Workshops that make surgical gowns join nonwoven pieces with water-based latex glue. Sprayed by hand, the glue lines wander and the work is slow. They need a machine that sprays programmed glue paths on stacks of cut pieces lying on a table. Up to four people stand round it, lay and take away work, and must each be able to start a cycle from their own corner.

The machine stands indoors among lint and glue drips. It is rolled into place by hand and then stands firm. Dealers install and repair it with ordinary hand tools. The spray head is cleaned every day, and the glue supply is refilled and washed without reaching into the cabinet. After an emergency stop, nothing may restart by itself.

The maker builds dispensing machines from sheet metal and machined parts. At this volume it will have no moulds or press tools made.

| Need | Target or limit |
|---|---|
| Yearly volume | 100 machines |
| Spray travel | 1,200 x 800 mm, and 100 mm in height |
| Path speed, both level directions | 1,000 mm/s |
| Load at the spray head | 2 kg |
| Glue path error | within 1 mm |
| Floor space, without supply cord | 1,900 mm wide, 1,550 mm deep |
| Table height, standing work | 800 to 1,000 mm |
| Mass, no glue | 400 kg at most |
| Glue carried | at least 8 L |
| Electricity | 220 V single phase, about 1,000 W |
| Compressed air | 0.6 MPa, through 8 mm tube |
| Stopping distance from full speed | 100 mm at most |
| Gaps that close on a hand | at least 100 mm left (ISO 13854) |

## Design

## What the paths and the people ask

Stopping from 1,000 mm/s within 100 mm takes 5 m/s² before any delay, so that is the least the level axes must give. I estimate the moving masses, still to be weighed, as 19 kg for the bridge, 4.7 kg for the carriage and 1.7 kg for the lifting slide with its valve. With 2 kg at the head, X moves 8.4 kg and Y 27.4 kg. Z lifts 3.7 kg, or 36 N.

The other load cases are a bridge running into its end stops at full speed, glue dripping inside the cabinet, and hands near everything that moves.

## What moves, and what drives it

| Choice | Taken | Alternative, and why it loses |
|---|---|---|
| Depth motion | Bridge travels over a fixed table | Moving table: 800 mm of work plus 800 mm of travel is 1,600 mm, over the 1,550 mm limit |
| Y thrust | Belts on both sides, joined by a cross shaft | Belt on one side: with the head 1,300 mm away, 8.4 kg x 9.7 m/s² puts 106 N m on one 170 mm carriage |
| Y ratio | 3:1 belt stage | Direct: 27.4 kg on an 11.9 mm pulley radius is 39 kg cm², 70 times the rotor, where 30 is allowed |
| Z drive | Ball screw, 5 mm lead | The same 0.32 N m on a 15-tooth belt pulley gives 27 N and cannot hold 36 N |

The Y modules lie under the table's left and right edges, behind side covers, and the uprights rise through slots. The X motor stands upright on the beam's right end, inside the width of the base.

## Thrust against need

| Axis | Needed | Rated thrust | Motor speed |
|---|---|---|---|
| Y, 400 W | 31 kg with rotor x 5 m/s² = 155 N | 300 N | 2,400 rpm at 1,000 mm/s |
| X, 400 W | 8.8 kg with rotor x 5 m/s² = 44 N | 100 N | 800 rpm at 1,000 mm/s |
| Z, 100 W with brake | 36 N of weight | 360 N | 2,400 rpm at 200 mm/s |

All three motors are rated for 3,000 rpm. X and Y each have a motor of the same high-inertia type, with a rotor of 0.56 kg cm²; on X the load is about 21 times that.

At threefold peak torque the cross shaft carries 11.4 N m. With the head at one end of X, the nearer Y coupling sees about 63% of that, 7.2 N m, and is rated for 10 N m. The large pulley's clamp hub holds 25 N m. At rated torque the 15 mm shaft twists more on its long left side, which skews the bridge by about 0.06 mm with the head at the left. Stretch in belts and couplings comes on top.

## One belt module, used three times

X and both Y sides share one extruded section. Two hardened 8 mm rods lie in open seats in its flanks, and the lips are swaged over them. Sealed grooved rollers run on the rods, which suits lint better than open ball guides. Z is short and sits largely under a cover, so it has a ball rail.

The X carriage has four rollers. Each Y carriage has eight, because the bridge's mass sits some 0.4 m above the belts. At rated thrust, with the head in the middle, that pitches the bridge with about 60 N m a side, or roughly 150 N on an outer roller. With the head at one end it is about 200 N on that side. Peak thrust makes that 600 N, against which the roller's axial rating has still to be checked. Jack screws set half the rollers against the rod.

Under 82 N at mid-span the beam sags about 0.23 mm (1,459 mm span, 0.33 x 10⁶ mm⁴ of aluminium, rods ignored).

The idler's two bearings are propped by a 19 mm steel spacer. The axle is therefore pressed in against the fork's far cheek, and not through the balls.

## Ends of travel

On X and Y, switches trip 2 mm past the working travel. Y then meets two shock absorbers, one a side, with 20 mm of stroke. With the drive off, bridge, load and rotor bring 15.5 J, and each absorber takes 20 J. If the drive still pushes with its 900 N peak, it is 33.5 J, of which about 21 J falls on one absorber with the head at that end: larger absorbers or a lower torque limit are needed before release. X has 42 mm before its polyurethane buffers, which have yet to be sized for 4.4 J, and Z has 2 mm before its stops.

## Shutting the glue off at the tip

A valve far from the nozzle would let the tube between them drip. Here a 3 mm needle seats in the 1.2 mm orifice itself, 1.4 mm behind the tip, and leaves only about half a cubic millimetre of glue below the seat.

The spring closes it with 43 N and pushes back with 62 N when open. Pilot air at 0.45 MPa on the 18 mm piston gives 110 N. Pilot air is therefore taken at the air unit's full pressure, and the atomizing air has its own regulator and solenoid. Two needle seals with a vented ring between them keep glue out of the air side.

For daily cleaning, a knurled ring frees the air cap, which comes straight off with its pipe. The nozzle then shows flats for a 7 mm spanner.

## Glue and electrics in one cabinet

The 10 L tank stands on the left in a drawer. Drawn out 350 mm, all of the tank but the edge of one foot clears the cabinet for filling and washing. The electrics stand on the right under a drip roof, which drains clear of their plate. Lint can still get in through the rear grille and the cover slots: the fan must be turned to blow in through a filter, which isn't in the model yet.

Eleven lines pass through the Y cable chain and seven go on through the X chain. Both chains bend at 55 mm radius, and each line keeps its own lane.

Each of the four stop buttons opens the same safety relay. The drives brake at once and lose power 0.2 s later. Once every stop button is unlatched, only a press of the front right start button closes the relay again.

## Materials and how they are made

With no moulds or press tools, shapes come from laser, brake, mill and lathe. The belt module's section is the one special extrusion, 3.54 m a machine.

| Pieces | Material | Process, and what it asks |
|---|---|---|
| Frame | aluminium 6063-T6 | Sawn 40 x 40 profile; square ends, slot nuts |
| Module profiles | aluminium 6063-T6 | Sawn, tapped, swaged; open rod seats |
| Module rods, cross shaft | hardened shaft steel | Cut to length; plain ends |
| Carriages, housings, uprights, Z plates | aluminium 6061-T6 | Milled; rounded pocket corners |
| Outer panels, bays, Y covers | steel DC01 | Laser, brake, powder; bend radius of one thickness, relieved corners |
| Floor, drawer, electrical plate, drip roof | galvanised steel DX51D | Laser, and folded where needed; no paint |
| Table | stainless steel 304 on phenolic laminate | 1.5 mm laser-cut skin, edge ground to a 0.4 mm chamfer for hands and fabric; routed 18 mm board |
| Valve body, nozzle | stainless steel 303 | Milled; turned |
| Needle | stainless steel 420 | Turned, hardened, ground |
| Air cap, rings, gland, piston | brass C360 | Turned |

Motors, drives, belts, rollers, ball screw, chains, air parts, tank and castors are bought, so dealers can replace most of them from catalogues. The ball screw's ends are machined to order.

## Building and repairing it

1. Set the nuts in the profiles, bolt and square the frame, then fit bays, floor, drawer, tank and electrical plate.
2. Build the modules on the bench. Fit both Y sides with their cross shaft, then the uprights and beam.
3. Fit the Y chain, drip roof and table, hang the head, then fit the X chain and lay the lines.
4. Close the panels and doors.

The lift comes off the carriage whole, by four M5 screws from behind. The short Y drive belt is endless. To change it, one coupling is slid back and a shaft plate loosened. Both jobs take only ordinary hand tools. Swaged rods and pressed bearings need more than hand tools, so dealers must get these as complete assemblies.

## Check against the brief

| Target | Verdict |
|---|---|
| 100 a year | Met: no moulds or press tools, but one extrusion die |
| Travel | Met: 1,200 x 800 x 100 mm between the stops; the nozzle works from 11.5 to 111.5 mm above the table |
| 1,000 mm/s | Met by calculation: 2,400 rpm on Y and 800 rpm on X, against 3,000 rpm |
| 2 kg at the head | Met: 36 N against 360 N |
| Path within 1 mm | To be tested |
| Floor space | To be checked with the guarding: 1,719 x 1,399 mm without it, castors swung out |
| Rolled by hand, then firm | To be tested: four castors carry 250 kg each, but their levelling feet must also hold against Y's 900 N peak |
| Table height | Met: 896.5 mm, within 800 to 1,000 mm |
| Mass | To be weighed once guarded: 350 kg by estimate, which leaves 50 kg for the guarding |
| Glue | Met: 10 L against 8 L |
| Electricity | To be measured: 472 W of motion at rated thrust and full speed, plus losses and about 40 W at 24 V |
| Air | Met: 8 mm inlet; even at 0.45 MPa the needle has 110 N against 62 N of spring |
| Stop within 100 mm | To be tested: 52 mm for Y at rated thrust, plus the relay's and drive's response |
| Hand gaps | Missed in places |

The right cover slot keeps 105 mm within the working travel, but only 80 mm with an absorber fully pressed. The left slot is too narrow for a hand and leaves 39 mm for fingers, but only 14 mm with an absorber fully pressed. At the ends of the working travel, however, only 42 mm remains between X's stop pins and buffers, and the nozzle comes down to 11.5 mm from the table.

I keep the table open for the sake of loading from all sides. Any one of the four start buttons starts the machine, and each has a stop button near it: a single one at the front right would be 1.9 m from the start button at the far corner. The front right one stands on top of its cover. The other three sit on the covers' end faces, 83 mm below the top, because on top at the rear their guards would leave less than 40 mm to the passing upright. They stand out 46 mm, and the castors swing out further.

What is lacking most, and also holds up release, is guarding that keeps hands out of these gaps while any axis moves. Whether interlocked screens or light curtains do it, and how far out they must stand, has to be worked out from the measured stopping time. The guarding has to fit the floor space at full path speed, and no one should load this table under power before it is fitted and tried.

The air unit also feeds the atomizing air, and an oiler in it could put oil on the gowns. It therefore has a mist separator in the oiler's place, which also catches oil mist from the workshop's compressor. The valve's piston seal is greased at assembly instead.

design.py (build123d, millimetres) builds the pieces and their assembly, and ends with product, the parts list, where each made piece names the folder of its shop programs. Part 1 of 5:

FILE: design.py
"""Three-axis gantry glue sprayer for surgical gowns: 1200 x 800 x 100 mm of travel, cold-glue version."""
import math
from contextlib import contextmanager
from functools import cache, partial, wraps
from itertools import product as grid

from build123d import *


X, Y, Z = Vector(1, 0, 0), Vector(0, 1, 0), Vector(0, 0, 1)
SIDES = (-1, 1)
CUT = Mode.SUBTRACT

# ---------------------------------------------------------------- sizes

# ISO metric threads: coarse pitch, clearance hole, counterbore (diameter, depth)
PITCH = {3: 0.5, 4: 0.7, 5: 0.8, 6: 1, 8: 1.25}
CLEAR = {3: 3.4, 4: 4.5, 5: 5.5, 6: 6.6, 8: 9}
SINK = {3: (6.5, 3.5), 4: (8, 4.5), 5: (9.5, 5.5), 6: (11, 6.5), 8: (14, 12.5)}
DRILL_POINT, REAMER_ROOM = math.tan(math.radians(31)), 1.2
KEYS = {10: (3, 20, 1.8), 14: (5, 16, 3)}  # DIN 6885 A, by shaft: width and height, length, depth in the shaft

# Frame: 40 x 40 profile with slot 8; its front face is y = 0
BAR, HALF = 40, 20
SLOT_MOUTH, SLOT_LIP, SLOT_DEPTH, SLOT_INSIDE, CORE = 8.2, 4.5, 12.5, 20, 6.8
DEPTH = 1300
DECK, POST_HEIGHT = 150, 705
HEADER = DECK + POST_HEIGHT
TOP = HEADER + BAR
INNER_POST, OUTER_POST = 385, 700
POSTS = (-OUTER_POST, -INNER_POST, INNER_POST, OUTER_POST)
FRAME_SIDE = OUTER_POST + HALF
COVER_WIDTH = {-1: 80, 1: 100}
EDGE = {s: s * (FRAME_SIDE + COVER_WIDTH[s]) for s in SIDES}
SPAN = DEPTH - 2 * BAR
END_CAP = 3
BEARER_HOLES = (-350, 0, 350)
GUSSET, GUSSET_WIDTH, GUSSET_LEG, GUSSET_HOLE = 40, 35, 6, 25
FOOT_PLATE, FOOT_THICK, CASTOR_HOLES, CASTOR_FLANGE = 120, 12, 72, 5
CASTOR_HEIGHT = DECK - BAR - FOOT_THICK
WHEEL_D, WHEEL_TRAIL, PAD_LEAD = 75, 72, 10
FOOT_SCREWS, FOOT_SUNK = ((HALF, FOOT_PLATE / 2), (FOOT_PLATE / 2, HALF)), 2.5

# Table
SKIN, SKIN_INSET = 1.5, 10
SKIN_CHAMFER = 0.4  # hands and fabric slide over the bare edge
BACKING = 18

# Panels; every bend has an inside radius of one thickness
SHEET, DOOR_SHEET, PLATE, ANGLE, CORNER_GAP = 1.5, 2, 3, 4, 0.7
EDGE_BREAK = 0.3  # outer panels and covers are deburred by hand in the flat, before they are painted; their edges are drawn square
BAY_WIDTH, BAY_DEPTH = OUTER_POST - INNER_POST - BAR, 110
BAY_X = (OUTER_POST + INNER_POST) / 2
BAY_WALL_SCREWS, BAY_FLOOR_SCREWS = (255, 445, 645), (-82, 82)
KNEE_WIDTH, KNEE_DEPTH, KNEE_FOLD, KNEE_LEAN, KNEE_SLOPE = 2 * INNER_POST - BAR, 220, 345, 26, 398
KNEE_WALL_SCREWS, KNEE_FLOOR_SCREWS = (60, 350, 640), (-228, 0, 228)
PEDAL_HOLE, KNEE_FLOOR_HOLES = (198, 24), ((-112, 129), (-112, 164))
SEAM = 650
DOOR_Y, DOOR_Z, DOOR_LAP, LINTEL_LAP = (250, 1135), (178, 616), 12, 8
DOOR_WIDTH, DOOR_HEIGHT = DOOR_Y[1] - DOOR_Y[0], DOOR_Z[1] - DOOR_Z[0]
LATCH_Y, LATCH_Z, LATCH_CUT = 294, 374, (22, 76)
HOOK_ANGLE, HOOK_FLARE, LATCH_BRACKET_Z = 30, 11, -26
CLEAT_HOLE, CLEAT_Z, CLEAT_Y = 13, (163, 602), (210, 1165)
TAB, TAB_PITCH, TAB_Z = (72, 40), 43, (672, TOP - HALF)
# The right slot admits a hand, so its steel ends stay 100 mm from the upright (ISO 13854); a soft flap closes its rear end
COVER_SLOT_Y, COVER_SLOT_WIDTH = {-1: (200, 1170), 1: (134, 1238)}, {-1: 24, 1: 58}
FLAP, FLAP_THICK = (70, 76), 3
COVER_BEND = 1240  # the fold stops short of both ends of the top flange
BUTTON_INSET, BUTTON_Y, BUTTON_HOLE = 30, (38, DEPTH - 38), 22.5  # IEC 60947-5-1, 22 mm
STOP_INSET, STOP_Y = 37, 95
END_STOP_Z = 812  # the other three stop buttons sit on the covers' end faces, between the tabs
GLAND_AT = (1220, 257)
GROMMET_HOLE = 14
# Flush self-clinching earth studs, masked from the paint inside
STUD_D, SIDE_EARTH, COVER_EARTH, DOOR_EARTH, REAR_EARTH, FRAME_EARTH_Z = 4, (1190, 420), (120, 720), (380, 120), (560, 300), 420
CLIP_REACH, CLIP_RISE, CLIP_TAB = 10, 4, 2  # P-clip: from its screw and its seat to the tube, and under the screw
FLOOR_Y, FLOOR_SCREW_Y = (KNEE_DEPTH + 5, DEPTH - BAR - 2), (260, 1220)
INFILL_SCREW_Y = (130, 175)
REAR_WIDTH, REAR_SCREW_X = 684, (40, 340, 640)
FAN_AT, FAN_HOLES = (200, 420), 105  # 120 mm fan

# Controls, from the middle of their bay's floor
REGULATOR_X, GAUGE_X, REGULATOR_Z = -72, 64, (452, 328)
AIR_UNIT_AT, AIR_UNIT_SCREWS = (-12, 72, 197), ((8, 28), (36, 28))
SWITCH_Z, RATING_PLATE, RATING_THICK, RATING_Z = 255, (136, 70), 0.8, 94
HOLDER_Z, HOLDER_WIDTH, HOLDER_FRONT, HOLDER_LIP, HOLDER_GAP = 359, 265, 10, 79, (80, 164)
HOLDER_SCREWS, BAY_EARTH = ((-120, 28), (120, 28)), (-60, 430)
PENDANT, PENDANT_FRONT = (218, 66, 168), 32
SCREEN, SCREEN_CUT, SCREEN_Z = (200, 148), (188, 136), 82
HANDLE_PITCH, PENDANT_SCREW_Y, PENDANT_SCREW_Z, PENDANT_LEAD_Z = 124, 54, (30, 138), 60
LEAD_WINDOW, LEAD_WINDOW_Z = 32, 160

# Belt module, shared by X and both sides of Y: x along it, y along the pulley's axis, z toward the carriage
TOOTH_PITCH, PITCH_LINE, BELT_BACK = 5, 0.57, 1.5  # HTD 5M
PULLEY_TEETH, BELT_WIDTH, PULLEY_WIDTH = 15, 25, 29
PULLEY_R = PULLEY_TEETH * TOOTH_PITCH / math.tau - PITCH_LINE
BELT_TOP = PULLEY_R + BELT_BACK
MODULE_HALF, MODULE_BACK, MODULE_FRONT = 25, -38, 6
ROD_D, ROD_Y, ROD_Z, ROD_LIP, ROD_MOUTH = 8, 21, -1, 1.5, 8.3
MODULE_SCREWS, FLANK_Z = ((-18, -31), (18, -31)), -19
HOUSING_LENGTH, HOUSING_HALF, HOUSING_FRONT = 62, 30, 25
PULLEY_AT, IDLER_AT = 31, 16
BUFFER, BUFFERS = 8, ((-23, 20.5), (23, 20.5))
CARRIAGE_LENGTH, CARRIAGE_WIDTH, CARRIAGE_BACK, CARRIAGE_FACE = {"X": 140, "Y": 170}, 100, -8, 26
ROLLER_D, ROLLER_WIDTH, ROLLER_ROOT, WASHER = 24, 11, 20, 1.6  # SG20 track roller
ROLLER_Y = ROD_Y + (ROD_D + ROLLER_ROOT) / 2
# Eight rollers a side take the bridge's pitching: 150 N on an outer one at the rated thrust and 450 N at the peak
ROLLERS = {axis: list(grid(x, (-ROLLER_Y, ROLLER_Y))) for axis, x in (("X", (-50, 50)), ("Y", (-70, -42, 42, 70)))}
ROLLER_SEAT = ROD_Z + ROLLER_WIDTH / 2 + WASHER
ROLLER_FLOAT, ROLLER_NUT_Z, JACK_Z = 7.5, 17, 11.5  # the rollers at -y are set 0.75 either way
CLAMP, CLAMP_SCREWS, CLAMP_COVER_SCREWS, CLAMP_SUNK = (70, 46), list(grid((-25, 25), (-17, 17))), ((0, -17), (0, 17)), 0.2
CARRIAGE_ROOF = BELT_TOP + PLATE
MOUNT_Y = (-43, 43)
MOUNT_SCREWS, MOUNT_DOWELS = {"X": list(grid((-28, 28), MOUNT_Y)), "Y": list(grid((-24, 24), MOUNT_Y))}, list(grid([0], MOUNT_Y))
MOUNT_GRIP = CARRIAGE_FACE - CARRIAGE_BACK - SINK[5][1]
SHAFT_D, SHAFT_COLLAR, SHAFT_HEAD_D, SHAFT_ENDS, SHAFT_FLAT, PULLEY_SCREWS = 10, 12, 15, (-33.5, 49), 0.5, (-5, 5)
CLIP_GROOVE = (8, 1.1)  # DIN 6799
IDLER_BORE, IDLER_SPACER, RING_SHOULDER = 13.5, (8.2, 12.5), 10.5  # the spacer's ends and the shims touch the inner rings only
FORK_X, FORK_HALF, FORK_THICK, FORK_GAP, FORK_ROOM, TENSION_Y = (-9, 28), 20, 16, 30, 50, (-10, 10)
BEARINGS = {"F608": (8, 22, 7), "688": (8, 16, 5), "F6900": (10, 22, 6), "6902": (15, 28, 7)}  # ISO 15; F: with a flange
BEARING_FLANGE, PRESS, LEAD_IN = (25, 1.5), 0.01, 0.4

# Servo flanges: square, pilot, bolt circle, screw, shaft, shaft length, body length, flange thickness
SERVO_60 = dict(square=60, pilot=50, circle=70, screw=5, shaft=14, reach=30, length=110, flange=8)
SERVO_40 = dict(square=40, pilot=30, circle=46, screw=4, shaft=8, reach=25, length=100, flange=5)

# Y axis
Y_TRAVEL, Y_MIDDLE, BRIDGE_Y = 800, 686, 895
TRIP, Y_OVERRUN, ABSORBER_STROKE = 2, 5, 20
ABSORBER_THREAD, ABSORBER_BODY, ABSORBER_SEAT = (14, 1.5), (29, 117), 37  # from the face of its cap
ABSORBER_BLOCK, ABSORBER_SCREWS = ((-15, 45), 42, 30), (-11, 11)
Y_LENGTH = Y_TRAVEL + CARRIAGE_LENGTH["Y"] + 2 * (Y_OVERRUN + ABSORBER_STROKE)
Y_BED = SEAM + BAR
Y_AXIS_Z = Y_BED - MODULE_BACK
CROSS_Y, CROSS_D = Y_MIDDLE + Y_LENGTH / 2 + PULLEY_AT, 15
CROSS_HALF = OUTER_POST - SHAFT_ENDS[1] - 5  # with a coupling slid back, the stage belt passes through this gap
COUPLINGS, COUPLING_AT, COUPLING_HUB = {"X": (32, 40), "Y": (40, 44), "Z": (24, 25)}, 37, 12
STAGE_TEETH, STAGE_WIDTH, STAGE_CENTRES = (20, 60), 19, 146.5  # belt 500-5M-15
POST_PLATE, POST_PLATE_SCREWS = 10, (-26, 26)
KEEPER_SCREWS = ((-18, 0), (18, 0))  # their heads lap over the bearing's outer ring
POST_REACH = DEPTH - HALF - CROSS_Y
STAGE_X = INNER_POST - HALF - POST_PLATE - 1 - STAGE_WIDTH / 2
HUB_D, HUB_LENGTH, HUB_SCREW = 40, 15, (13.5, 5, -18)  # clamp hub of the large pulley
GUARD_Y, GUARD_Z, GUARD_GAP, GUARD_SCREWS = (-60, POST_REACH + 16), (-200, 58), 50, (-88, -53)  # from the cross shaft
# A switch senses steel within 5 mm over its top, ahead of its middle; the flag passes at 2 mm, and the roller axles 2.2 mm beside it
SENSOR, SENSOR_HOLES, SENSOR_Z, SENSOR_LIFT, SENSOR_EYE = (36, 18), ((-9, -5.5), (-9, 5.5)), -21, 5, 10
FLAG, FLAG_HOLES, FLAG_Z = (76, 34), (-15, 15), -2
Y_SENSORS = [s * (Y_TRAVEL / 2 + TRIP + FLAG[0] / 2) - SENSOR_EYE for s in SIDES]

# Bridge and X axis
UPRIGHT_X, UPRIGHT_THICK, UPRIGHT_WIDTH, UPRIGHT_FOOT = 729.5, 15, 90, 12
UPRIGHT_Z = Y_AXIS_Z + CARRIAGE_FACE + UPRIGHT_FOOT
UPRIGHT_SCREWS = (-30, 0, 30)
X_TRAVEL, X_LENGTH, HEAD_X = 1200, 1500, 14
BEAM_Y, BEAM_Z = BRIDGE_Y - 37, 1193
BEAM_BACK = BEAM_Y - MODULE_BACK
STRIKER = 30  # the carriage meets its buffers 42 mm past the working travel, 10 mm short of the uprights
X_REACH = X_LENGTH / 2 - BUFFER - STRIKER - CARRIAGE_LENGTH["X"] / 2
X_SENSOR = -(X_TRAVEL / 2 + TRIP + FLAG[0] / 2) - SENSOR_EYE
X_LIMIT, X_LIMIT_HEIGHT = X_TRAVEL / 2 + TRIP + CARRIAGE_LENGTH["X"] / 2 + SHEET + SENSOR_EYE, 10
LIMIT_FLAG, LIMIT_FLAG_HOLES = (50, 16), ((43, 11), (43, 20))
BEAM_CLIPS = (-700, 280)
STAY_X, STAY, STAY_FRONT, STAY_HOLES = (-640, 556), (45, 110, 8), 7, (-12, 12)
X_MOUNT_HEIGHT, X_MOUNT_FLOOR, X_MOUNT_SCREWS, X_MOUNT_DOWELS = 52, 6, list(grid((-14.5, 14.5), (-14.5, 14.5))), (-20, 20)
BRIDGE_EARTH = (-20, 30, 24)  # on the back of the X motor mount
WINDOW_AT, WINDOW = (BRIDGE_Y + 12, 1125), (46, 30)
DUCT_WIDTH, DUCT_Z, DUCT_SCREW_Z = 48, (880, 1158), (940, 1045, 1148)

# Cable chains, 17 x 40 inside: runs are measured from the middle of the bend, which stays clear of both ends with the axis hard on either stop
CHAIN_R, CHAIN_WIDTH, CHAIN_HEIGHT, CHAIN_LINK, CHAIN_SCREWS = 55, 50, 23, 25, (-10, 10)
X_CHAIN_AT, X_CHAIN_RUNS = Vector(-286, BRIDGE_Y + 72, 1235), (358, 348)
Y_CHAIN_AT, Y_CHAIN_RUNS = Vector(780, BRIDGE_Y + 140, 727), (145, 355)
CHAIN_END, ANCHOR_FLOOR, ANCHOR_SCREWS = 12, 2.2, (-29, 29)
TRAY_DROP = CHAIN_R + CHAIN_HEIGHT / 2 + ANCHOR_FLOOR
CHAIN_SEAT = CHAIN_R - CHAIN_HEIGHT / 2
X_TRAY, X_TRAY_SCREWS = (-380, 865), (-340, -110, 420, 800)
Y_TRAY, Y_TRAY_SCREWS = (-180, 735), (-160, -70, 375, 680)
TRAY_EARTH = 18  # from the tray's end and from its tall side
Y_BRACKET_SCREWS, X_BRACKET_SCREWS = ((-5, 800), (19, 800)), ((-2, 64), (22, 64))
X_BRACKET_X, X_BRACKET_KNEES = (-11, 31), (60, 70)  # its two edges at the Z base, and where each turns by 45 degrees

# Head, from the middle of the X carriage's face
HEAD_COVER, HEAD_COVER_Z, HEAD_SKIRT, HEAD_COVER_SCREWS = (114, 77), (-12, 267), -50, (20, 245)
Z_BASE, Z_BASE_Z, Z_BASE_SHOULDER = 8, (-121, 262), -55
Z_RANGE, Z_BUFFER = (-7, 97), 2  # 100 mm of travel, and 2 mm more to each stop
RAIL_X, RAIL_Z, RAIL_PITCH, RAIL_HEIGHT = 10, (-120, 95), 25, 13  # MGN12
RAIL_HOLES = [RAIL_Z[0] + 7.5 + k * RAIL_PITCH for k in range(9)]
BLOCK_Z, BLOCK_HOLES = (-88, -28), list(grid((-10, 10), (-10, 10)))  # MGN12H
SLIDE_WIDTH, SLIDE_THICK, SLIDE_Z = 48, 8, (-169, 4)
SLIDE_BACK = -Z_BASE - RAIL_HEIGHT
SLIDE_FRONT = SLIDE_BACK - SLIDE_THICK
SCREW_X, SCREW_Y, SCREW_LEAD = -33, -30, 5
SCREW_BACK = -Z_BASE - SCREW_Y
NUT_Z, NUT_BRACKET, NUT_FRONT, NUT_D, NUT_FLANGE = -33, 27, -22, 24, 8
NUT_CIRCLE = 32  # DIN 69051 form B: six holes, of which the four at 45 degrees are used
NUT_HOLES = [(NUT_CIRCLE / 2 * math.sin(math.radians(a)), NUT_CIRCLE / 2 * math.cos(math.radians(a))) for a in (45, 135, 225, 315)]
NUT_SCREW_Z = (6.5, 20.5)
LOWER_BLOCK, LOWER_FRONT, LOWER_SCREWS = 12, -12, (-12.5, 12.5)
LOWER_Z = NUT_Z + Z_RANGE[0] - Z_BUFFER - LOWER_BLOCK
Z_MOUNT_Z, Z_MOUNT_HEIGHT, Z_BEARINGS, Z_COUPLING_AT = 102, 63, 21, 27
SCREW_THREAD, SCREW_END_D = 7, 6  # diameters of an FK08 screw end: the M8x1 lock nut passes over the coupling's journal
SCREW_END = Z_MOUNT_HEIGHT - SERVO_40["reach"] - 0.5
Z_MOUNT_SCREWS = list(grid((-17, 17), (10, 37)))
STOP_PIN_D, Z_FLAG_HOLES, BLOCK_SINK = 10, ((13, -2), (20, -2)), (6.5, 3)
STOP_PIN_AT, Z_SENSOR_AT = (29, SLIDE_Z[1] + Z_RANGE[1] + STOP_PIN_D / 2), (45, 97)
SOLENOID_X, SOLENOID_Z, SOLENOID_HOLES, SOLENOID_DEPTH = 44, {"pilot air": 192, "atomizing air": 128}, (-15, 15), 25
LEAD_HOLE_X, LEAD_HOLE_Z, LEAD_HOLE, HEAD_EARTH = 16, (135, 238), 22, (-5, 200)
# The glue tube arches from a clip on the Z base to one on the nut bracket; the arch rolls up by half the stroke, to 14 mm under the cover's top
LOOP_X, LOOP_R, LOOP_Z, LOOP_CLIP_Z, LOOP_POST = -17, 30, 170, 160, 50

# Spray valve, from the nozzle's tip
NOZZLE_AT = Vector(-39, -88, -280)
VALVE, VALVE_Z, CYLINDER_HEIGHT, CYLINDER_BORE, CYLINDER_ROOF = (34, 30), (32, 77), 33, 18, 7
VALVE_SCREWS, VALVE_SCREW_Z, CYLINDER_SCREWS = (-9.5, 9.5), 60, list(grid((-13, 13), (-11, 11)))
GLUE_Z, PILOT_Z, INLET_Z, GALLERY_X, RISER_X = 51, 70, 80, 39, 25
MANIFOLD_X, MANIFOLD_Z, MANIFOLD_SCREWS = (17, 52), (39, 111), ((42, -8), (42, 8))
BRACKET_X, BRACKET_HEIGHT, BRACKET_SCREWS = (17, 66), 20, (37, 59)
CYLINDER_DOWELS = ((-14, -5), (14, 5))
ORIFICE, NOZZLE_BORE, NOZZLE_THROAT = 1.2, 4.2, 2.3
NOZZLE_SPIGOT, NOZZLE_LENGTH, NOZZLE_FLATS = 10, 43, (7, 17)
# The nozzle's O-ring lies in the thread's relief, past the lead-in of its bore (ISO 3601-2), and is squeezed by 20%
NOZZLE_SOCKET, NOZZLE_LAND, SEAL_LEAD, SEAL_LEAD_ANGLE = 10.8, 10.6, 1.2, 20
LAND_TOP = VALVE_Z[0] + SEAL_LEAD
NOZZLE_RELIEF = (8.4, (LAND_TOP, LAND_TOP + 2))
CAP_BORE, CAP_TOP, CAP_THREAD, CAP_RELIEF, CAP_FLOOR, CAP_MOUTH, CAP_PORT_Z = 12, 26, 20, (18.4, (18.5, 20.5)), 4.7, 3.8, 13
CAP_OUTLINE = [(4, 0.3), (12, 7.5), (12, CAP_RELIEF[1][0]), (CAP_THREAD / 2, CAP_RELIEF[1][0]), (CAP_THREAD / 2, CAP_TOP - 0.7),
               (CAP_THREAD / 2 - 0.7, CAP_TOP)]
NOZZLE_PILOT, NOZZLE_COLLAR, NOZZLE_NECK, COLLAR_TOP, CAP_SEAL = CAP_BORE - 0.05, 18, 14, 29, (9.6, (21, 23))
NOZZLE_TIP = [(1.5, 0), (1.5, 1.2), (4.5, 3.7), (4.5, 17.5), (NOZZLE_PILOT / 2 - 0.5, 17.5), (NOZZLE_PILOT / 2, 18.5), (NOZZLE_PILOT / 2, CAP_TOP),
              (NOZZLE_COLLAR / 2, CAP_TOP)]
NOZZLE_TAIL = [(NOZZLE_COLLAR / 2, COLLAR_TOP), (NOZZLE_NECK / 2, COLLAR_TOP), (NOZZLE_NECK / 2, VALVE_Z[0]), (NOZZLE_LAND / 2, VALVE_Z[0]),
               (NOZZLE_LAND / 2, LAND_TOP), (NOZZLE_SPIGOT / 2, LAND_TOP), (NOZZLE_SPIGOT / 2, NOZZLE_LENGTH - 0.7),
               (NOZZLE_SPIGOT / 2 - 0.7, NOZZLE_LENGTH)]
CAP_LEAD_IN = CAP_BORE + 1.2
RING_D, RING_Z, RING_BORE, RING_THREAD = 25, (21, 31.5), NOZZLE_NECK + 0.25, 6.5
# The needle's cone is lapped into the orifice's inner edge at assembly, and its point stands 0.3 mm out of the tip
NEEDLE_D, NEEDLE_TIP, NEEDLE_ANGLE, NEEDLE_TOP, NEEDLE_LIFT, NEEDLE_NECK = 3, 0.6, 10, 96, 2, 2.5
NEEDLE_TAPER = math.tan(math.radians(NEEDLE_ANGLE))
SEAT_Z = NOZZLE_THROAT - (NOZZLE_BORE - ORIFICE) / 2 * DRILL_POINT
NEEDLE_Z = SEAT_Z - (ORIFICE - NEEDLE_TIP) / 2 / NEEDLE_TAPER
# Packing, from below: glue seal, lantern ring at the weep hole, air seal, gland
PACKING_Z, SEAL_BORE, SEAL_ROOM, LANTERN, LANTERN_WAIST = 57.4, 7, 3.3, (6.9, 4), (5.4, 2)
WEEP_Z, GLAND_Z = PACKING_Z + SEAL_ROOM + LANTERN[1] / 2, PACKING_Z + 2 * SEAL_ROOM + LANTERN[1]
GLAND_BORE, GLAND_RELIEF = 3.2, (6.6, (7.4, 9))
GLAND_OUTLINE = [(3.4, 0), (3.4, 1.9), (4, 2.5), (4, 9), (5.5, 9), (5.5, 12)]
PISTON_Z, PISTON, PISTON_GROOVE, PISTON_BORE = 84, (17.9, 7), (15.5, 2), NEEDLE_NECK - 0.02
SPRING_D, SPRING_WIRE, SPRING_COILS, SPRING_FREE = 13, 1.5, 3, 16.5  # 9.6 N/mm: 43 N shut, 62 N open
SPRING_LENGTH = VALVE_Z[1] + CYLINDER_HEIGHT - CYLINDER_ROOF - PISTON_Z - PISTON[1]
STROKE_OUTLINE, STROKE_THREAD = [(2.4, 0), (3, 0.6), (3, 24), (4.5, 25.5), (4.5, 34), (6, 34), (6, 45.5), (5.5, 46)], 20
FINE = 0.75
PIPE_D, PIPE_WALL, PIPE_THREAD, RISER_THREAD = 6, 1.5, 6, 8
AIR_PIPE_D, AIR_PIPE_WALL, LOCK_THREAD = 8, 2, 10
PIPE_START, PIPE_LEGS, PIPE_R, PIPE_ANGLE, RISER_LENGTH = 6.5, (13, 75), 16, 69, 88

# Electrical plate, seen from the right door
PANEL, PANEL_FOOT, PANEL_SCREWS = (760, 460), 23, (-330, 0, 330)
PANEL_AT = Plane((INNER_POST + PANEL_FOOT, 700, DECK + PLATE), x_dir=Y, z_dir=X)
DRIVE, SUPPLY, CONTROLLER, FILTER = (44, 150, 135), (98, 150, 38), (140, 150, 36), (60, 90, 40)
UPPER_ROW, TRUNK_ROW, LOWER_ROW = 350, 215, 100
DRIVE_X, SUPPLY_X, CONTROLLER_X, FILTER_X = {"Z": 150, "X": 230, "Y": 310}, 40, -110, 290
DEVICES = [("Servo drive 100 W", DRIVE, DRIVE_X["Z"], UPPER_ROW), ("Servo drive 400 W", DRIVE, DRIVE_X["X"], UPPER_ROW),
           ("Servo drive 400 W", DRIVE, DRIVE_X["Y"], UPPER_ROW), ("Power supply", SUPPLY, SUPPLY_X, UPPER_ROW),
           ("Motion controller", CONTROLLER, CONTROLLER_X, UPPER_ROW), ("Mains filter", FILTER, FILTER_X, LOWER_ROW)]
DEVICE_EAR, DIN_HEIGHT = 7, 80
DIN_X = {"Terminal block": -90, "Safety relay": 30, "Contactor": 110, "Breaker": 190}
DIN_SCREWS, TRUNK_SCREWS, TRUNK_HALF, EARTH_AT = (-210, 230), (-290, 10, 290), 350, (350, 160)
BOARD, BOARD_AT, BOARD_LIFT, BOARD_THICK = (140, 100), (-280, 330), 7, 1.6
POLE_PITCH, SOCKET_HEIGHT = 5.08, 10
BOARD_HOLES = [*grid((-65, 65), (-45, 45)), (0, -28), (36, 41)]
# Terminals of the board: middle and number of poles
BOARD_TERMINALS = {"supply": (-48, -41, 3), "sensors": (-14, -41, 7), "buttons": (20, -41, 4), "outputs": (46, -41, 4), "controller": (-4, 41, 12)}
ROOF, ROOF_LIP, ROOF_SCREWS, ROOF_EARTH = (450, 820), 15, (-300, 10, 360), (30, 380)
ROOF_AT = Vector(570, PANEL_AT.origin.Y, PANEL_AT.origin.Z + PANEL[1])
ROOF_GAP = Y_BED - BAR - ROOF_AT.Z - DOOR_SHEET
GLUE_Y, GLUE_CLIPS = 238, (-40, 330, 700)  # the glue tube crosses on the floor, ahead of the electrical plate
DRAWER, DRAWER_WALL, DRAWER_AT, DRAWER_SCREWS = (500, 356), 40, Vector(-525, 690, 200), list(grid((-200, 200), (-165, 165)))
RUNNER, RUNNER_Z, RUNNER_SCREWS = (13, 35), 22, (-225, 30, 225)
TANK_AT, TANK_D, TANK_HEIGHT, TANK_LID = Vector(-95, 0, DOOR_SHEET), 240, 300, 8  # in the drawer
TANK_LUGS = [(154 * math.cos(math.radians(a)), 154 * math.sin(math.radians(a))) for a in (0, 120, 240)]
TANK_FLANGE, TANK_SCREWS = 142, [(133, 0), (0, 133), (-133, 0), (0, -133)]
TANK_PORT, AIR_INLET_AT, AIR_SPLITTER_AT = 60, (-720, 1150), (-520, 330)

# ---------------------------------------------------------------- features

PIECES = {}  # name: (function, entry in the list of pieces)
CUTS = []  # holes, pockets and threads of the piece that is being built


def piece(name, **entry):
    """Enters a piece in the list. Its solid carries its holes, pockets and threads as .cuts."""
    def enter(function):
        @cache
        @wraps(function)
        def build():
            CUTS.clear()
            part = function()
            part.cuts = list(CUTS)
            return part
        PIECES[name] = (build, entry)
        return build
    return enter


def made(name, material, finish, **more):
    return piece(name, folder=name.lower().replace(" ", "_"), material=material, finish=finish, **more)


def bought(name, sold_as, finish, material, grams, **more):
    return piece(name, bought=sold_as, finish=finish, material=material, grams=grams, **more)


def about(size, middle=0):
    return middle - size / 2, middle + size / 2


def block(x, y, z, mode=Mode.ADD):
    """A box between two values on each axis."""
    with Locations(tuple(sum(r) / 2 for r in (x, y, z))):
        Box(*(abs(b - a) for a, b in (x, y, z)), mode=mode)


def boss(points, way, d, length, mode=Mode.ADD):
    with Locations(*[Plane(p, z_dir=way) for p in points]):
        Cylinder(d / 2, length, align=(Align.CENTER, Align.CENTER, Align.MIN), mode=mode)


def hexagon(at, way, flats, length, mode=Mode.ADD):
    with BuildSketch(Plane(at, z_dir=way)) as outline:
        RegularPolygon(flats / 2, 6, major_radius=False)
    extrude(outline.sketch, length, dir=way, mode=mode)


def prism(plane, corners, span, mode=Mode.ADD):
    """An outline on a plane, extruded between two heights over it."""
    with BuildSketch(plane.offset(span[0])) as outline:
        Polygon(*corners, align=None)
    extrude(outline.sketch, span[1] - span[0], dir=plane.z_dir, mode=mode)


def turned(profile, at=(0, 0, 0), way=Z, mode=Mode.ADD):
    """A profile of (radius, height), revolved about way."""
    radial = Plane(at, z_dir=way).x_dir
    with BuildSketch(Plane(at, x_dir=radial, z_dir=radial.cross(way))) as outline:
        Polygon(*profile, align=None)
    revolve(outline.sketch, Axis(at, way), mode=mode)


def pad(points, way, size, radius, height, mode=Mode.ADD):
    """Rounded rectangles, extruded along way; the first size lies along x, or along y if way is x."""
    with BuildSketch(*[Plane(p, x_dir=Y if way.X else X, z_dir=way) for p in points]) as outline:
        RectangleRounded(*size, radius)
    extrude(outline.sketch, height, dir=way, mode=mode)


def pocket(at, way, size, radius, depth):
    """A milled pocket; it is a step or a notch where it reaches past the piece."""
    pad([at], way, size, radius, depth, CUT)
    CUTS.append(dict(kind="pocket", at=Vector(at), way=way, size=size, radius=radius, depth=depth))


def recess(points, way, d, depth, fit=False):
    """Round milled pockets; with fit, bored to size with a lead-in."""
    lead = LEAD_IN * fit
    sink(points, way, [(d / 2 + lead, 0), *[(d / 2, lead)] * fit, (d / 2, depth), (0, depth)])
    CUTS.extend(dict(kind="recess", at=Vector(p), way=way, d=d, depth=depth, lead=lead) for p in points)


def seal_lead_in(at, way, d):
    """The cone that eases an O-ring into a bore; tumbling rounds its edges."""
    mouth = d + 2 * SEAL_LEAD * math.tan(math.radians(SEAL_LEAD_ANGLE))
    sink([at], way, [(mouth / 2, 0), (d / 2, SEAL_LEAD), (0, SEAL_LEAD)])
    CUTS.append(dict(kind="cone", at=Vector(at), way=way, d=mouth, depth=SEAL_LEAD, angle=SEAL_LEAD_ANGLE))


def line_bore(at, way, d, length):
    """One through bore for two flanged bearings, with a recess for each flange."""
    (across, thick), start = BEARING_FLANGE, Vector(at)
    recess([start], way, across + 1, thick)
    recess([start + way * length], -way, across + 1, thick)
    recess([start + way * thick], way, d - PRESS, length - thick, fit=True)
    mouth = start + way * (length - thick)
    sink([mouth], -way, [(d / 2 + LEAD_IN, 0), (d / 2 - LEAD_IN, 2 * LEAD_IN), (0, 2 * LEAD_IN)])
    CUTS.append(dict(kind="recess", at=mouth, way=-way, d=d, depth=0, lead=LEAD_IN))


def sink(points, way, profile):
    with BuildPart(mode=Mode.PRIVATE) as cutter:
        turned([(0, 0), *profile])
    with Locations(*[Plane(p, z_dir=way) for p in points]):
        add(cutter.part, mode=CUT)


def holes(points, way, d, depth, counterbore=None, countersink=None, blind=False, reamed=False):
    """Drilled holes; a blind one ends in the drill's point."""
    mouth = [(d / 2, 0)]
    if counterbore:
        mouth = [(counterbore[0] / 2, 0), (counterbore[0] / 2, counterbore[1]), (d / 2, counterbore[1])]
    if countersink:
        mouth = [(countersink / 2, 0), (d / 2, (countersink - d) / 2)]
    end = [(0, depth + blind * d / 2 * DRILL_POINT)]
    if blind and reamed:
        r = round(d - 0.2, 1) / 2
        end = [(r, depth), (r, depth + REAMER_ROOM), (0, depth + REAMER_ROOM + r * DRILL_POINT)]
    sink(points, way, [*mouth, (d / 2, depth), *end])
    CUTS.extend(dict(kind="hole", at=Vector(p), way=way, d=d, depth=depth, counterbore=counterbore, countersink=countersink,
                     blind=blind, reamed=reamed) for p in points)


def dowel_holes(points, way, d, depth, blind=False):
    holes(points, way, d, depth, countersink=round(d) + 0.8, blind=blind, reamed=True)


def tapped(points, way, m, length, pitch=None, blind=True):
    """Tapped holes; a blind one is drilled three pitches deeper than its thread."""
    pitch = pitch or PITCH[m]
    core = CORE if (m, pitch) == (8, PITCH[8]) else m - pitch
    depth = length + 3 * pitch * blind
    end = [(core / 2, length), (core / 2, depth), (0, depth + core / 2 * DRILL_POINT)] if blind else [(0, length)]
    sink(points, way, [(m / 2, 0), (m / 2, length), *end])
    CUTS.extend(dict(kind="hole", at=Vector(p), way=way, d=core, depth=depth, blind=blind, thread=m, pitch=pitch, length=length) for p in points)


def threaded(at, way, m, length, pitch=None):
    """Marks a length of shank as an outside thread."""
    CUTS.append(dict(kind="shank", at=Vector(at), way=way, thread=m, pitch=pitch or PITCH[m], length=length))


def flange(start, end, inward, toward, length, t=SHEET, wider=0):
    """Folds a flange off a flat. start to end is the outer corner, inward points into the flat and toward along the flange;
    length is measured outside, and the flange reaches wider past each end of its bend."""
    start, end = Vector(start), Vector(end)
    normal = inward.cross(toward).normalized()
    plane = Plane(start if (end - start).dot(normal) > 0 else end, x_dir=inward, z_dir=normal)
    run, angle = (end - start).length, math.pi - math.acos(inward.dot(toward))
    setback = 2 * t * math.tan(angle / 2)
    centre, leg = Vector(setback, 2 * t), Vector(-math.cos(angle), math.sin(angle)) * (length - setback)
    outer, inner = ([centre - Vector(math.sin(a), math.cos(a)) * r for a in (0, angle / 2, angle)] for r in (2 * t, t))
    prism(plane, [(0, 0), (setback, 0), (setback, t), (0, t)], (-wider - 2 * t, run + wider + 2 * t), CUT)
    with BuildSketch(plane) as bend:
        with BuildLine():
            ThreePointArc(*outer)
            ThreePointArc(*inner)
            Line(outer[0], inner[0])
            Line(outer[2], inner[2])
        make_face()
    extrude(bend.sketch, run, dir=normal)
    prism(plane, [outer[2], inner[2], inner[2] + leg, outer[2] + leg], (-wider, run + wider))


def box_flange(start, end, inward, toward, length, t=SHEET):
    """A flange between two others: its bend is relieved at both corners."""
    step = (Vector(end) - Vector(start)).normalized() * 2 * t
    flange(Vector(start) + step, Vector(end) - step, inward, toward, length, t, t - CORNER_GAP)


def pan(size, height, t):
    """An open box of sheet, from the middle of its underside."""
    a, b = size[0] / 2, size[1] / 2
    block((-a, a), (-b, b), (0, t))
    for s in SIDES:
        box_flange((-a, s * b, 0), (a, s * b, 0), Y * -s, Z, height, t)
        box_flange((s * a, -b, 0), (s * a, b, 0), X * -s, Z, height, t)


def key_seat(shaft, side, z=0):
    """The seat of a parallel key in that side of a shaft along z."""
    width, length, depth = KEYS[shaft]
    pocket(side * shaft / 2 + Z * z, -side, (width, length), width / 2 - 0.1, depth)


def servo_holes(servo):
    c = servo["circle"] / 2 * math.cos(math.radians(45))
    return list(grid((-c, c), (-c, c))) if servo is SERVO_60 else [(-c, -c), (c, c)]


PROFILE, ALUMINIUM, STEEL, GALVANISED = "aluminium 6063-T6", "aluminium 6061-T6", "steel DC01", "galvanised steel DX51D"
STAINLESS, BRASS = "stainless steel 303", "brass C360"
WHITE, BLACK = "#f1f2ee paint", "#1c1c1f paint"
SILVER, DYED_BLACK, BRONZE = "#d9dce4 anodised aluminium", "#1c1c1f anodised aluminium", "#6d665c anodised aluminium"


# ---------------------------------------------------------------- frame and table

def slot_outline(face):
    """Slot 8 in a face at y = face."""
    right = [(SLOT_MOUTH / 2, face), (SLOT_MOUTH / 2, face - SLOT_LIP), (SLOT_INSIDE / 2, face - SLOT_LIP),
             (SLOT_INSIDE / 2, face - 7), (5, face - SLOT_DEPTH)]
    return [(-x, y) for x, y in right] + right[::-1]


def frame_section(plane):
    with BuildSketch(plane) as section:
        RectangleRounded(BAR, BAR, 2)
        with PolarLocations(0, 4):
            Polygon(*slot_outline(HALF), align=None, mode=CUT)
        with GridLocations(30, 30, 2, 2):
            Rectangle(4.5, 4.5, mode=CUT)
        Circle(CORE / 2, mode=CUT)
    return section.sketch


@made("Base rail", PROFILE, SILVER)
def make_base_rail():
    with BuildPart() as rail:
        extrude(frame_section(Plane.YZ.offset(EDGE[-1] + END_CAP)), EDGE[1] - EDGE[-1] - 2 * END_CAP)
        recess([(x, 0, -HALF) for x in POSTS], Z, *SINK[8])
        holes([(x, 0, HALF) for x in POSTS], -Z, CLEAR[8], BAR)
    return rail.part


@made("Top rail", PROFILE, SILVER)
def make_top_rail():
    with BuildPart() as rail:
        extrude(frame_section(Plane.YZ.offset(-FRAME_SIDE)), 2 * FRAME_SIDE)
        recess([(x, 0, HALF) for x in POSTS], -Z, *SINK[8])
        holes([(x, 0, -HALF) for x in POSTS], Z, CLEAR[8], BAR)
    return rail.part


@made("Post", PROFILE, SILVER)
def make_post():
    with BuildPart() as post:
        extrude(frame_section(Plane.XY), POST_HEIGHT)
        tapped([(0, 0, 0)], Z, 8, 22)
        tapped([(0, 0, POST_HEIGHT)], -Z, 8, 22)
    return post.part


@made("Side rail", PROFILE, SILVER)
def make_side_rail():
    with BuildPart() as rail:
        extrude(frame_section(Plane.ZX.offset(-SPAN / 2)), SPAN)
    return rail.part


@made("Bearer", PROFILE, SILVER)
def make_bearer():
    # Two carry the table and two the Y modules
    with BuildPart() as rail:
        extrude(frame_section(Plane.ZX.offset(-SPAN / 2)), SPAN)
        holes([(0, y, HALF) for y in BEARER_HOLES], -Z, CLEAR[8], BAR)
    return rail.part


@made("Foot plate", "mild steel S235", "zinc steel")
def make_foot_plate():
    with BuildPart() as plate:
        pad([(FOOT_PLATE / 2, FOOT_PLATE / 2, 0)], Z, (FOOT_PLATE, FOOT_PLATE), 3, FOOT_THICK)
        holes([(x, y, 0) for x, y in FOOT_SCREWS], Z, CLEAR[8], FOOT_THICK, countersink=18 + 2 * FOOT_SUNK)
        tapped(list(grid(*[about(CASTOR_HOLES, FOOT_PLATE / 2)] * 2, [0])), Z, 8, FOOT_THICK, blind=False)
    return plate.part


@made("Table backing", "phenolic laminate", "#8a4b22 plastic")
def make_table_backing():
    with BuildPart() as board:
        block(about(2 * (OUTER_POST - HALF) - 2), about(SPAN - 2), (0, BACKING))
        tapped(list(grid((-INNER_POST, INNER_POST), BEARER_HOLES, [0])), Z, 8, BACKING, blind=False)
    return board.part


@made("Table skin", "stainless steel 304", "stainless steel")
def make_table_skin():
    with BuildPart() as skin:
        pad([(0, 0, 0)], Z, (2 * FRAME_SIDE, DEPTH - 2 * SKIN_INSET), 3, SKIN)
        chamfer(skin.edges().group_by(Axis.Z)[-1], SKIN_CHAMFER)
    return skin.part


# ---------------------------------------------------------------- panels

def recess_walls(width, depth, height, wall_screws, floor_screws):
    """Screw holes and gusset notches of a recess between two front posts."""
    for s in SIDES:
        holes([(s * width / 2, HALF, z) for z in wall_screws], X * -s, CLEAR[5], SHEET)
        for z in (0, POST_HEIGHT):
            block(about(2 * GUSSET + 2, s * width / 2), (0, depth if z else BAR), about(2 * height, z), CUT)
    holes([(x, HALF, 0) for x in floor_screws], Z, CLEAR[5], SHEET)


def side_bay():
    """Back, walls and floor of a side bay, from the middle of its front sill."""
    half, back, top = BAY_WIDTH / 2, BAY_DEPTH + SHEET, POST_HEIGHT - 1
    block((-half, half), (BAY_DEPTH, back), (0, top - 2 * SHEET))
    box_flange((-half, back, 0), (half, back, 0), Z, -Y, back - 2)
    for s in SIDES:
        box_flange((s * half, back, 0), (s * half, back, top), X * -s, -Y, back - 2)
    recess_walls(BAY_WIDTH, BAR, GUSSET + 1, BAY_WALL_SCREWS, BAY_FLOOR_SCREWS)


@made("Air bay", STEEL, WHITE)
def make_air_bay():
    x, y, z = AIR_UNIT_AT
    with BuildPart() as bay:
        side_bay()
        holes([(REGULATOR_X, BAY_DEPTH, h) for h in REGULATOR_Z], Y, 30.5, SHEET)
        holes([(GAUGE_X, BAY_DEPTH, h) for h in REGULATOR_Z], Y, 50.5, SHEET)
        holes([(x + u, BAY_DEPTH, z + v) for u, v in AIR_UNIT_SCREWS], Y, CLEAR[5], SHEET)
        for s in SIDES:
            holes([(s * BAY_WIDTH / 2, y, z)], X * -s, GROMMET_HOLE, SHEET)
    return bay.part


@made("Control bay", STEEL, WHITE)
def make_control_bay():
    with BuildPart() as bay:
        side_bay()
        holes([(0, BAY_DEPTH, SWITCH_Z)], Y, BUTTON_HOLE, SHEET)
        holes([(BAY_EARTH[0], BAY_DEPTH, BAY_EARTH[1])], Y, CLEAR[4], SHEET)  # earth screw, masked from the paint
        holes([(x, BAY_DEPTH, HOLDER_Z + z) for x, z in HOLDER_SCREWS], Y, CLEAR[5], SHEET)
        holes([(0, BAY_DEPTH, HOLDER_Z + SHEET + LEAD_WINDOW_Z)], Y, LEAD_WINDOW, SHEET)
    return bay.part


@made("Knee panel", STEEL, WHITE)
def make_knee_panel():
    half, back = KNEE_WIDTH / 2, KNEE_DEPTH + SHEET
    lean = Z.rotate(Axis.X, KNEE_LEAN)
    crest = Vector(0, back, KNEE_FOLD) + lean * KNEE_SLOPE
    with BuildPart() as panel:
        block((-half, half), (KNEE_DEPTH, back), (0, KNEE_FOLD))
        box_flange((-half, back, 0), (half, back, 0), Z, -Y, back - 2)
        for s in SIDES:
            box_flange((s * half, back, 0), (s * half, back, KNEE_FOLD), X * -s, -Y, back - 2)
            gable = [(2, KNEE_FOLD - 10), (back - 2 * SHEET, KNEE_FOLD - 10), (back - 2 * SHEET, KNEE_FOLD + 8), (crest.Y, crest.Z), (2, crest.Z)]
            prism(Plane.YZ, gable, about(SHEET, s * (half - SHEET / 2)))
        box_flange((-half, back, KNEE_FOLD), (half, back, KNEE_FOLD), -Z, lean, KNEE_SLOPE)
        recess_walls(KNEE_WIDTH, BAR, GUSSET + 1, KNEE_WALL_SCREWS, KNEE_FLOOR_SCREWS)
        for s in SIDES:  # key room at the upper gussets
            notch = [(s * (half - 46), -44), (s * (half - SHEET), -44), (s * (half - SHEET), 1), (s * (half - 46), 1)]
            prism(Plane(crest, x_dir=X, z_dir=X.cross(lean)), notch, (-1, 3), CUT)
        holes([(half, *PEDAL_HOLE)], -X, GROMMET_HOLE, SHEET)
        holes([(x, y, 0) for x, y in KNEE_FLOOR_HOLES], Z, 5, SHEET)
    return panel.part


def side_shell(s, z):
    """Outer wall with a return to the frame at each end; its outside is x = 0."""
    block((0, -s * SHEET), (0, DEPTH), z)
    for y, inward in ((0, Y), (DEPTH, -Y)):
        flange((0, y, z[0]), (0, y, z[1]), inward, X * -s, COVER_WIDTH[s] - 0.5)


def side_panel(s):
    side_shell(s, (0, SEAM - DECK))
    opening = (DOOR_WIDTH - 2 * DOOR_LAP, DOOR_HEIGHT - DOOR_LAP - LINTEL_LAP)
    pad([(0, sum(DOOR_Y) / 2, DOOR_Z[0] + DOOR_LAP + opening[1] / 2 - DECK)], X * -s, opening, 3, SHEET, CUT)
    holes([(0, y, CLEAT_HOLE) for y in CLEAT_Y], X * -s, 5, SHEET)
    for y, inward in ((0, Y), (DEPTH, -Y)):
        holes([(s * (CLEAT_HOLE - COVER_WIDTH[s]), y, z - DECK) for z in CLEAT_Z], inward, 5, SHEET)


@made("Left side panel", STEEL, WHITE)
def make_left_side_panel():
    with BuildPart() as panel:
        side_panel(-1)  # its door is as on the right
    return panel.part


@made("Right side panel", STEEL, WHITE)
def make_right_side_panel():
    with BuildPart() as panel:
        side_panel(1)
        holes([(0, GLAND_AT[0], GLAND_AT[1] - DECK)], -X, 16.3, SHEET)
        holes([(0, SIDE_EARTH[0], SIDE_EARTH[1] - DECK)], -X, STUD_D, SHEET)
    return panel.part


def y_cover(s):
    """Cover of a Y module, from the front of its outer top edge."""
    width, ends, slot = COVER_WIDTH[s], about(COVER_BEND, DEPTH / 2), COVER_SLOT_Y[s]
    side_shell(s, (SEAM + 1.5 - TOP, -2 * SHEET))
    flange((0, ends[0], 0), (0, ends[1], 0), -Z, X * -s, width - 0.5, wider=ends[0])
    pad([(-s * width, sum(slot) / 2, 0)], -Z, (2 * COVER_SLOT_WIDTH[s], slot[1] - slot[0]), 3, SHEET, CUT)
    holes([(-s * BUTTON_INSET, y, 0) for y in BUTTON_Y], -Z, BUTTON_HOLE, SHEET)
    for y, inward in ((0, Y), (DEPTH, -Y)):
        holes([(s * (OUTER_POST + TAB_PITCH) - EDGE[s], y, z - TOP) for z in TAB_Z], inward, CLINCH[6][0], SHEET)
        if s < 0 or y > 0:  # the front right stop button stands on top
            holes([(s * (OUTER_POST + TAB_PITCH) - EDGE[s], y, END_STOP_Z - TOP)], inward, BUTTON_HOLE, SHEET)


@made("Left Y cover", STEEL, WHITE)
def make_left_y_cover():
    with BuildPart() as cover:
        y_cover(-1)
    return cover.part


@made("Right Y cover", STEEL, WHITE)
def make_right_y_cover():
    with BuildPart() as cover:
        y_cover(1)
        holes([(-STOP_INSET, STOP_Y, 0)], -Z, BUTTON_HOLE, SHEET)
        holes([(0, COVER_EARTH[0], COVER_EARTH[1] - TOP)], -X, STUD_D, SHEET)
    return cover.part


@made("Slot flap", "rubber EPDM", "#f1f2ee plastic")
def make_slot_flap():
    # Bonded under two edges of the slot, it folds away under a hand
    with BuildPart() as flap:
        pad([(FLAP[0] / 2, FLAP[1] / 2, 0)], Z, FLAP, 3, FLAP_THICK)
    return flap.part


@made("Cover tab", STEEL, WHITE)
def make_cover_tab():
    with BuildPart() as tab:
        pad([(0, 0, 0)], Z, TAB, 5, PLATE)
        holes([(x, 0, 0) for x in about(TAB_PITCH)], Z, 7, PLATE)
    return tab.part


@made("Panel cleat", GALVANISED, "zinc steel")
def make_panel_cleat():
    # Takes a side panel's screw
    with BuildPart() as cleat:
        block((0, 28), about(20), (0, ANGLE))
        flange((0, -10, 0), (0, 10, 0), X, Z, 22, ANGLE)
        holes([(HALF - SHEET, 0, 0)], Z, CLEAR[5], ANGLE)
        tapped([(0, 0, CLEAT_HOLE)], X, 4, ANGLE, blind=False)
    return cleat.part


@made("Door", STEEL, WHITE)
def make_door():
    with BuildPart() as door:
        pad([(0, 0, DOOR_HEIGHT / 2)], X, (DOOR_WIDTH, DOOR_HEIGHT), 4, DOOR_SHEET)
        pad([(0, s * LATCH_Y, LATCH_Z) for s in SIDES], X, LATCH_CUT, 2, DOOR_SHEET, CUT)
        holes([(0, *DOOR_EARTH)], X, STUD_D, DOOR_SHEET)
    return door.part


@made("Door hook", STEEL, WHITE)
def make_door_hook():
    # Its flared edge finds the sill with the door held 7 to 18 mm high and up to 12 mm aside
    half = DOOR_WIDTH / 2 - 2 * DOOR_LAP
    with BuildPart() as hook:
        block((-SHEET, 0), (-half, half), (0, 25))
        flange((0, -half, 0), (0, half, 0), Z, (-Z).rotate(Axis.Y, HOOK_ANGLE), HOOK_FLARE)
    return hook.part

@made("Rear panel", STEEL, WHITE)
def make_rear_panel():
    # One half of the back; the fan blows out through one grille and draws through the other
    x, z = FAN_AT[0], FAN_AT[1] - DECK
    with BuildPart() as panel:
        block((0.5, REAR_WIDTH), about(DOOR_SHEET), (-32, POST_HEIGHT + 32))
        holes(list(grid(REAR_SCREW_X, [-DOOR_SHEET / 2], (-HALF, POST_HEIGHT + HALF))), Y, CLEAR[5], DOOR_SHEET)
        holes(list(grid(about(FAN_HOLES, x), [-DOOR_SHEET / 2], about(FAN_HOLES, z))), Y, CLEAR[4], DOOR_SHEET)
        pad([(x, -DOOR_SHEET / 2, z + 11 * k) for k in range(-4, 5)], Y, (90, 6), 2, DOOR_SHEET, CUT)
        holes([(REAR_EARTH[0], -DOOR_SHEET / 2, REAR_EARTH[1] - DECK)], Y, STUD_D, DOOR_SHEET)
    return panel.part


FLOOR_SCREWS = list(grid((EDGE[-1] + HALF, -INNER_POST, EDGE[1] - HALF), FLOOR_SCREW_Y))
FLOOR_NUTS = {6: [(DRAWER_AT.X + x, DRAWER_AT.Y + y, 0) for x, y in DRAWER_SCREWS],
              4: [(x, AIR_SPLITTER_AT[1], 0) for x in about(30, AIR_SPLITTER_AT[0])] + [(x, GLUE_Y + CLIP_REACH, 0) for x in GLUE_CLIPS]}


@made("Floor", GALVANISED, "zinc steel")
def make_floor():
    with BuildPart() as floor:
        block((EDGE[-1] + 8, EDGE[1] - 8), FLOOR_Y, (0, PLATE))
        pad([(EDGE[s], CLEAT_Y[1], 0) for s in SIDES], Z, (68, 26), 3, PLATE, CUT)
        holes([(x, y, 0) for x, y in FLOOR_SCREWS], Z, CLEAR[6], PLATE)
        holes([(INNER_POST, PANEL_AT.origin.Y + y, 0) for y in PANEL_SCREWS], Z, CLEAR[8], PLATE)
        holes([(*AIR_INLET_AT, 0)], Z, 16.3, PLATE)
        for m, points in FLOOR_NUTS.items():
            holes(points, Z, CLINCH[m][0], PLATE)
    return floor.part


@made("Floor infill", GALVANISED, "zinc steel")
def make_floor_infill():
    # Closes the floor round a side bay; turned over for the left
    inner, bay, outer = KNEE_WIDTH / 2 + 2, OUTER_POST - HALF + 2, -EDGE[-1] - 8
    front, cleat, back = BAY_DEPTH + SHEET + 2, CLEAT_Y[0] - 13, FLOOR_Y[0] - 1
    with BuildPart() as infill:
        prism(Plane.XY, [(inner, front), (bay, front), (bay, BAR), (outer, BAR), (outer, cleat), (outer - 26, cleat), (outer - 26, back),
                         (inner, back)], about(PLATE))
        holes([(INNER_POST, y, -PLATE / 2) for y in INFILL_SCREW_Y], Z, CLEAR[6], PLATE)
    return infill.part


@made("Drawer base", GALVANISED, "zinc steel")
def make_drawer_base():
    # Holds the tank's runners above the sill of the left door
    ends, half, level = about(DRAWER[0]), DRAWER[1] / 2 + RUNNER[0] + DOOR_SHEET, DRAWER_AT.Z + RUNNER_Z - DECK - PLATE
    with BuildPart() as base:
        block(ends, (-half, half), (0, DOOR_SHEET))
        for s in SIDES:
            flange((ends[0], s * half, 0), (ends[1], s * half, 0), Y * -s, Z, level + 20, DOOR_SHEET)
            holes([(x, s * half, level) for x in RUNNER_SCREWS], Y * -s, CLEAR[4], DOOR_SHEET)
        holes([(x, y, 0) for x, y in DRAWER_SCREWS], Z, CLEAR[6], DOOR_SHEET)
    return base.part


@made("Tank drawer", GALVANISED, "zinc steel")
def make_tank_drawer():
    with BuildPart() as drawer:
        pan(DRAWER, DRAWER_WALL, DOOR_SHEET)
        for s in SIDES:
            holes([(x, s * DRAWER[1] / 2, RUNNER_Z) for x in RUNNER_SCREWS], Y * -s, CLEAR[4], DOOR_SHEET)
        holes([(TANK_AT.X + x, y, 0) for x, y in TANK_LUGS], Z, CLINCH[6][0], DOOR_SHEET)
    return drawer.part


@made("Drip roof", GALVANISED, "zinc steel")
def make_drip_roof():
    # A pan between the electrics and the slot, chain and glue tube above; it drains at its corners, clear of the plate
    with BuildPart() as roof:
        pan(ROOF, ROOF_LIP, DOOR_SHEET)
        holes([(OUTER_POST - ROOF_AT.X, y, 0) for y in ROOF_SCREWS], Z, CLEAR[5], DOOR_SHEET)
        holes([(*ROOF_EARTH, 0)], Z, STUD_D, DOOR_SHEET)
    return roof.part


def device_holes(size, x=0, y=0):
    return [(x, y + s * (size[1] / 2 + DEVICE_EAR)) for s in SIDES]


PANEL_NUTS = [*(p for _, size, x, y in DEVICES for p in device_holes(size, x, y)), *((x, LOWER_ROW) for x in DIN_SCREWS),
              *((x, TRUNK_ROW) for x in TRUNK_SCREWS), EARTH_AT]


@made("Electrical plate", GALVANISED, "zinc steel")
def make_electrical_plate():
    half, height = PANEL[0] / 2, PANEL[1]
    with BuildPart() as plate:
        block((-half, half), (0, height - 2 * PLATE), (-PLATE, 0))
        box_flange((-half, 0, 0), (half, 0, 0), Y, -Z, 60, PLATE)
        for s in SIDES:
            box_flange((s * half, 0, 0), (s * half, height, 0), X * -s, -Z, 60, PLATE)
        holes([(x, 0, -PANEL_FOOT) for x in PANEL_SCREWS], Y, CLEAR[8], PLATE)
        holes([(BOARD_AT[0] + x, BOARD_AT[1] + y, 0) for x, y in BOARD_HOLES], -Z, 4.2, PLATE, reamed=True)
        holes([(x, y, 0) for x, y in PANEL_NUTS], -Z, CLINCH[4][0], PLATE)
    return plate.part


@made("Interface board", "FR4", "green plastic")
def make_interface_board():
    # Eight filtered inputs and three 24 V outputs
    with BuildPart() as board:
        block(about(BOARD[0]), about(BOARD[1]), (0, BOARD_THICK))
        holes([(x, y, 0) for x, y in BOARD_HOLES], Z, 3.2, BOARD_THICK)
    return board.part


@made("Pendant holder", STEEL, WHITE)
def make_pendant_holder():
    half, (narrow, wide) = HOLDER_WIDTH / 2, HOLDER_GAP
    with BuildPart() as holder:
        block((-half, half), (HOLDER_FRONT, BAY_DEPTH), (0, SHEET))
        flange((-half, HOLDER_FRONT, 0), (half, HOLDER_FRONT, 0), Y, Z, HOLDER_LIP)
        flange((-half, BAY_DEPTH, 0), (half, BAY_DEPTH, 0), -Y, Z, 40)
        gap = [(narrow / 2, -1), (narrow / 2, 8), (wide / 2, HOLDER_LIP)]
        prism(Plane.XZ, gap + [(-x, z) for x, z in gap[::-1]], (-HOLDER_FRONT - 16, 0), CUT)
        holes([(x, BAY_DEPTH, z) for x, z in HOLDER_SCREWS], -Y, CLINCH[5][0], SHEET)
    return holder.part


@made("Pendant case", STEEL, WHITE)
def make_pendant_case():
    half, depth, height = PENDANT[0] / 2, *PENDANT[1:]
    with BuildPart() as case:
        block((-half, half), (0, SHEET), (0, height))
        for z, inward in ((0, Z), (height, -Z)):
            box_flange((-half, 0, z), (half, 0, z), inward, Y, depth)
        for s in SIDES:
            box_flange((s * half, 0, 0), (s * half, 0, height), X * -s, Y, depth)
            holes([(s * half, PENDANT_SCREW_Y, z) for z in PENDANT_SCREW_Z], X * -s, CLEAR[3], SHEET)
        pad([(0, 0, SCREEN_Z)], Y, SCREEN_CUT, 1, SHEET, CUT)
        holes([(x, depth / 2, height) for x in about(HANDLE_PITCH)], -Z, CLEAR[6], SHEET)
    return case.part


@made("Pendant back", STEEL, WHITE)
def make_pendant_back():
    half, depth, z = PENDANT[0] / 2 - SHEET, PENDANT[1], (2, PENDANT[2] - 2)
    with BuildPart() as back:
        block((-half, half), (depth - SHEET, depth), z)
        for s in SIDES:
            flange((s * half, depth, z[0]), (s * half, depth, z[1]), X * -s, -Y, 19)
            holes([(s * half, PENDANT_SCREW_Y, h) for h in PENDANT_SCREW_Z], X * -s, CLINCH[3][0], SHEET)
        holes([(0, depth, PENDANT_LEAD_Z)], -Y, GROMMET_HOLE, SHEET)
    return back.part


@made("Rating plate", "aluminium 5052-H32", "#86a6d2 anodised aluminium")
def make_rating_plate():
    with BuildPart() as plate:
        pad([(0, 0, 0)], -Y, RATING_PLATE, 3, RATING_THICK)
    return plate.part


# ---------------------------------------------------------------- belt modules

def module_section(plane, closed=True):
    """The module's extrusion: a rod seat in each flank, a hollow for the belt's return and slot 8 in the back.
    As extruded the seats are open; their lips are closed once the rods lie in them."""
    flank = [(MODULE_HALF, MODULE_BACK), (MODULE_HALF, CARRIAGE_BACK), (ROD_Y + ROD_LIP, CARRIAGE_BACK), (ROD_Y + ROD_LIP, MODULE_FRONT)]
    mouth = [(0, -ROD_D / 2), (ROD_LIP, -ROD_MOUTH / 2), (ROD_LIP, ROD_MOUTH / 2), (0, ROD_D / 2)]
    with BuildSketch(plane) as section:
        Polygon(*flank, *[(-y, z) for y, z in flank[::-1]], align=None)
        fillet(section.vertices(), 0.8)
        Polygon(*slot_outline(-MODULE_BACK), align=None, rotation=180, mode=CUT)
        with Locations((0, -9.5)):
            RectangleRounded(28, 25, 2, mode=CUT)
        for s in SIDES:
            with Locations((s * ROD_Y, ROD_Z)):
                Circle(ROD_D / 2, mode=CUT)
                if not closed:
                    Polygon(*mouth, align=None, rotation=90 - 90 * s, mode=CUT)
        with Locations(*MODULE_SCREWS):
            Circle(2.5, mode=CUT)
    return section.sketch
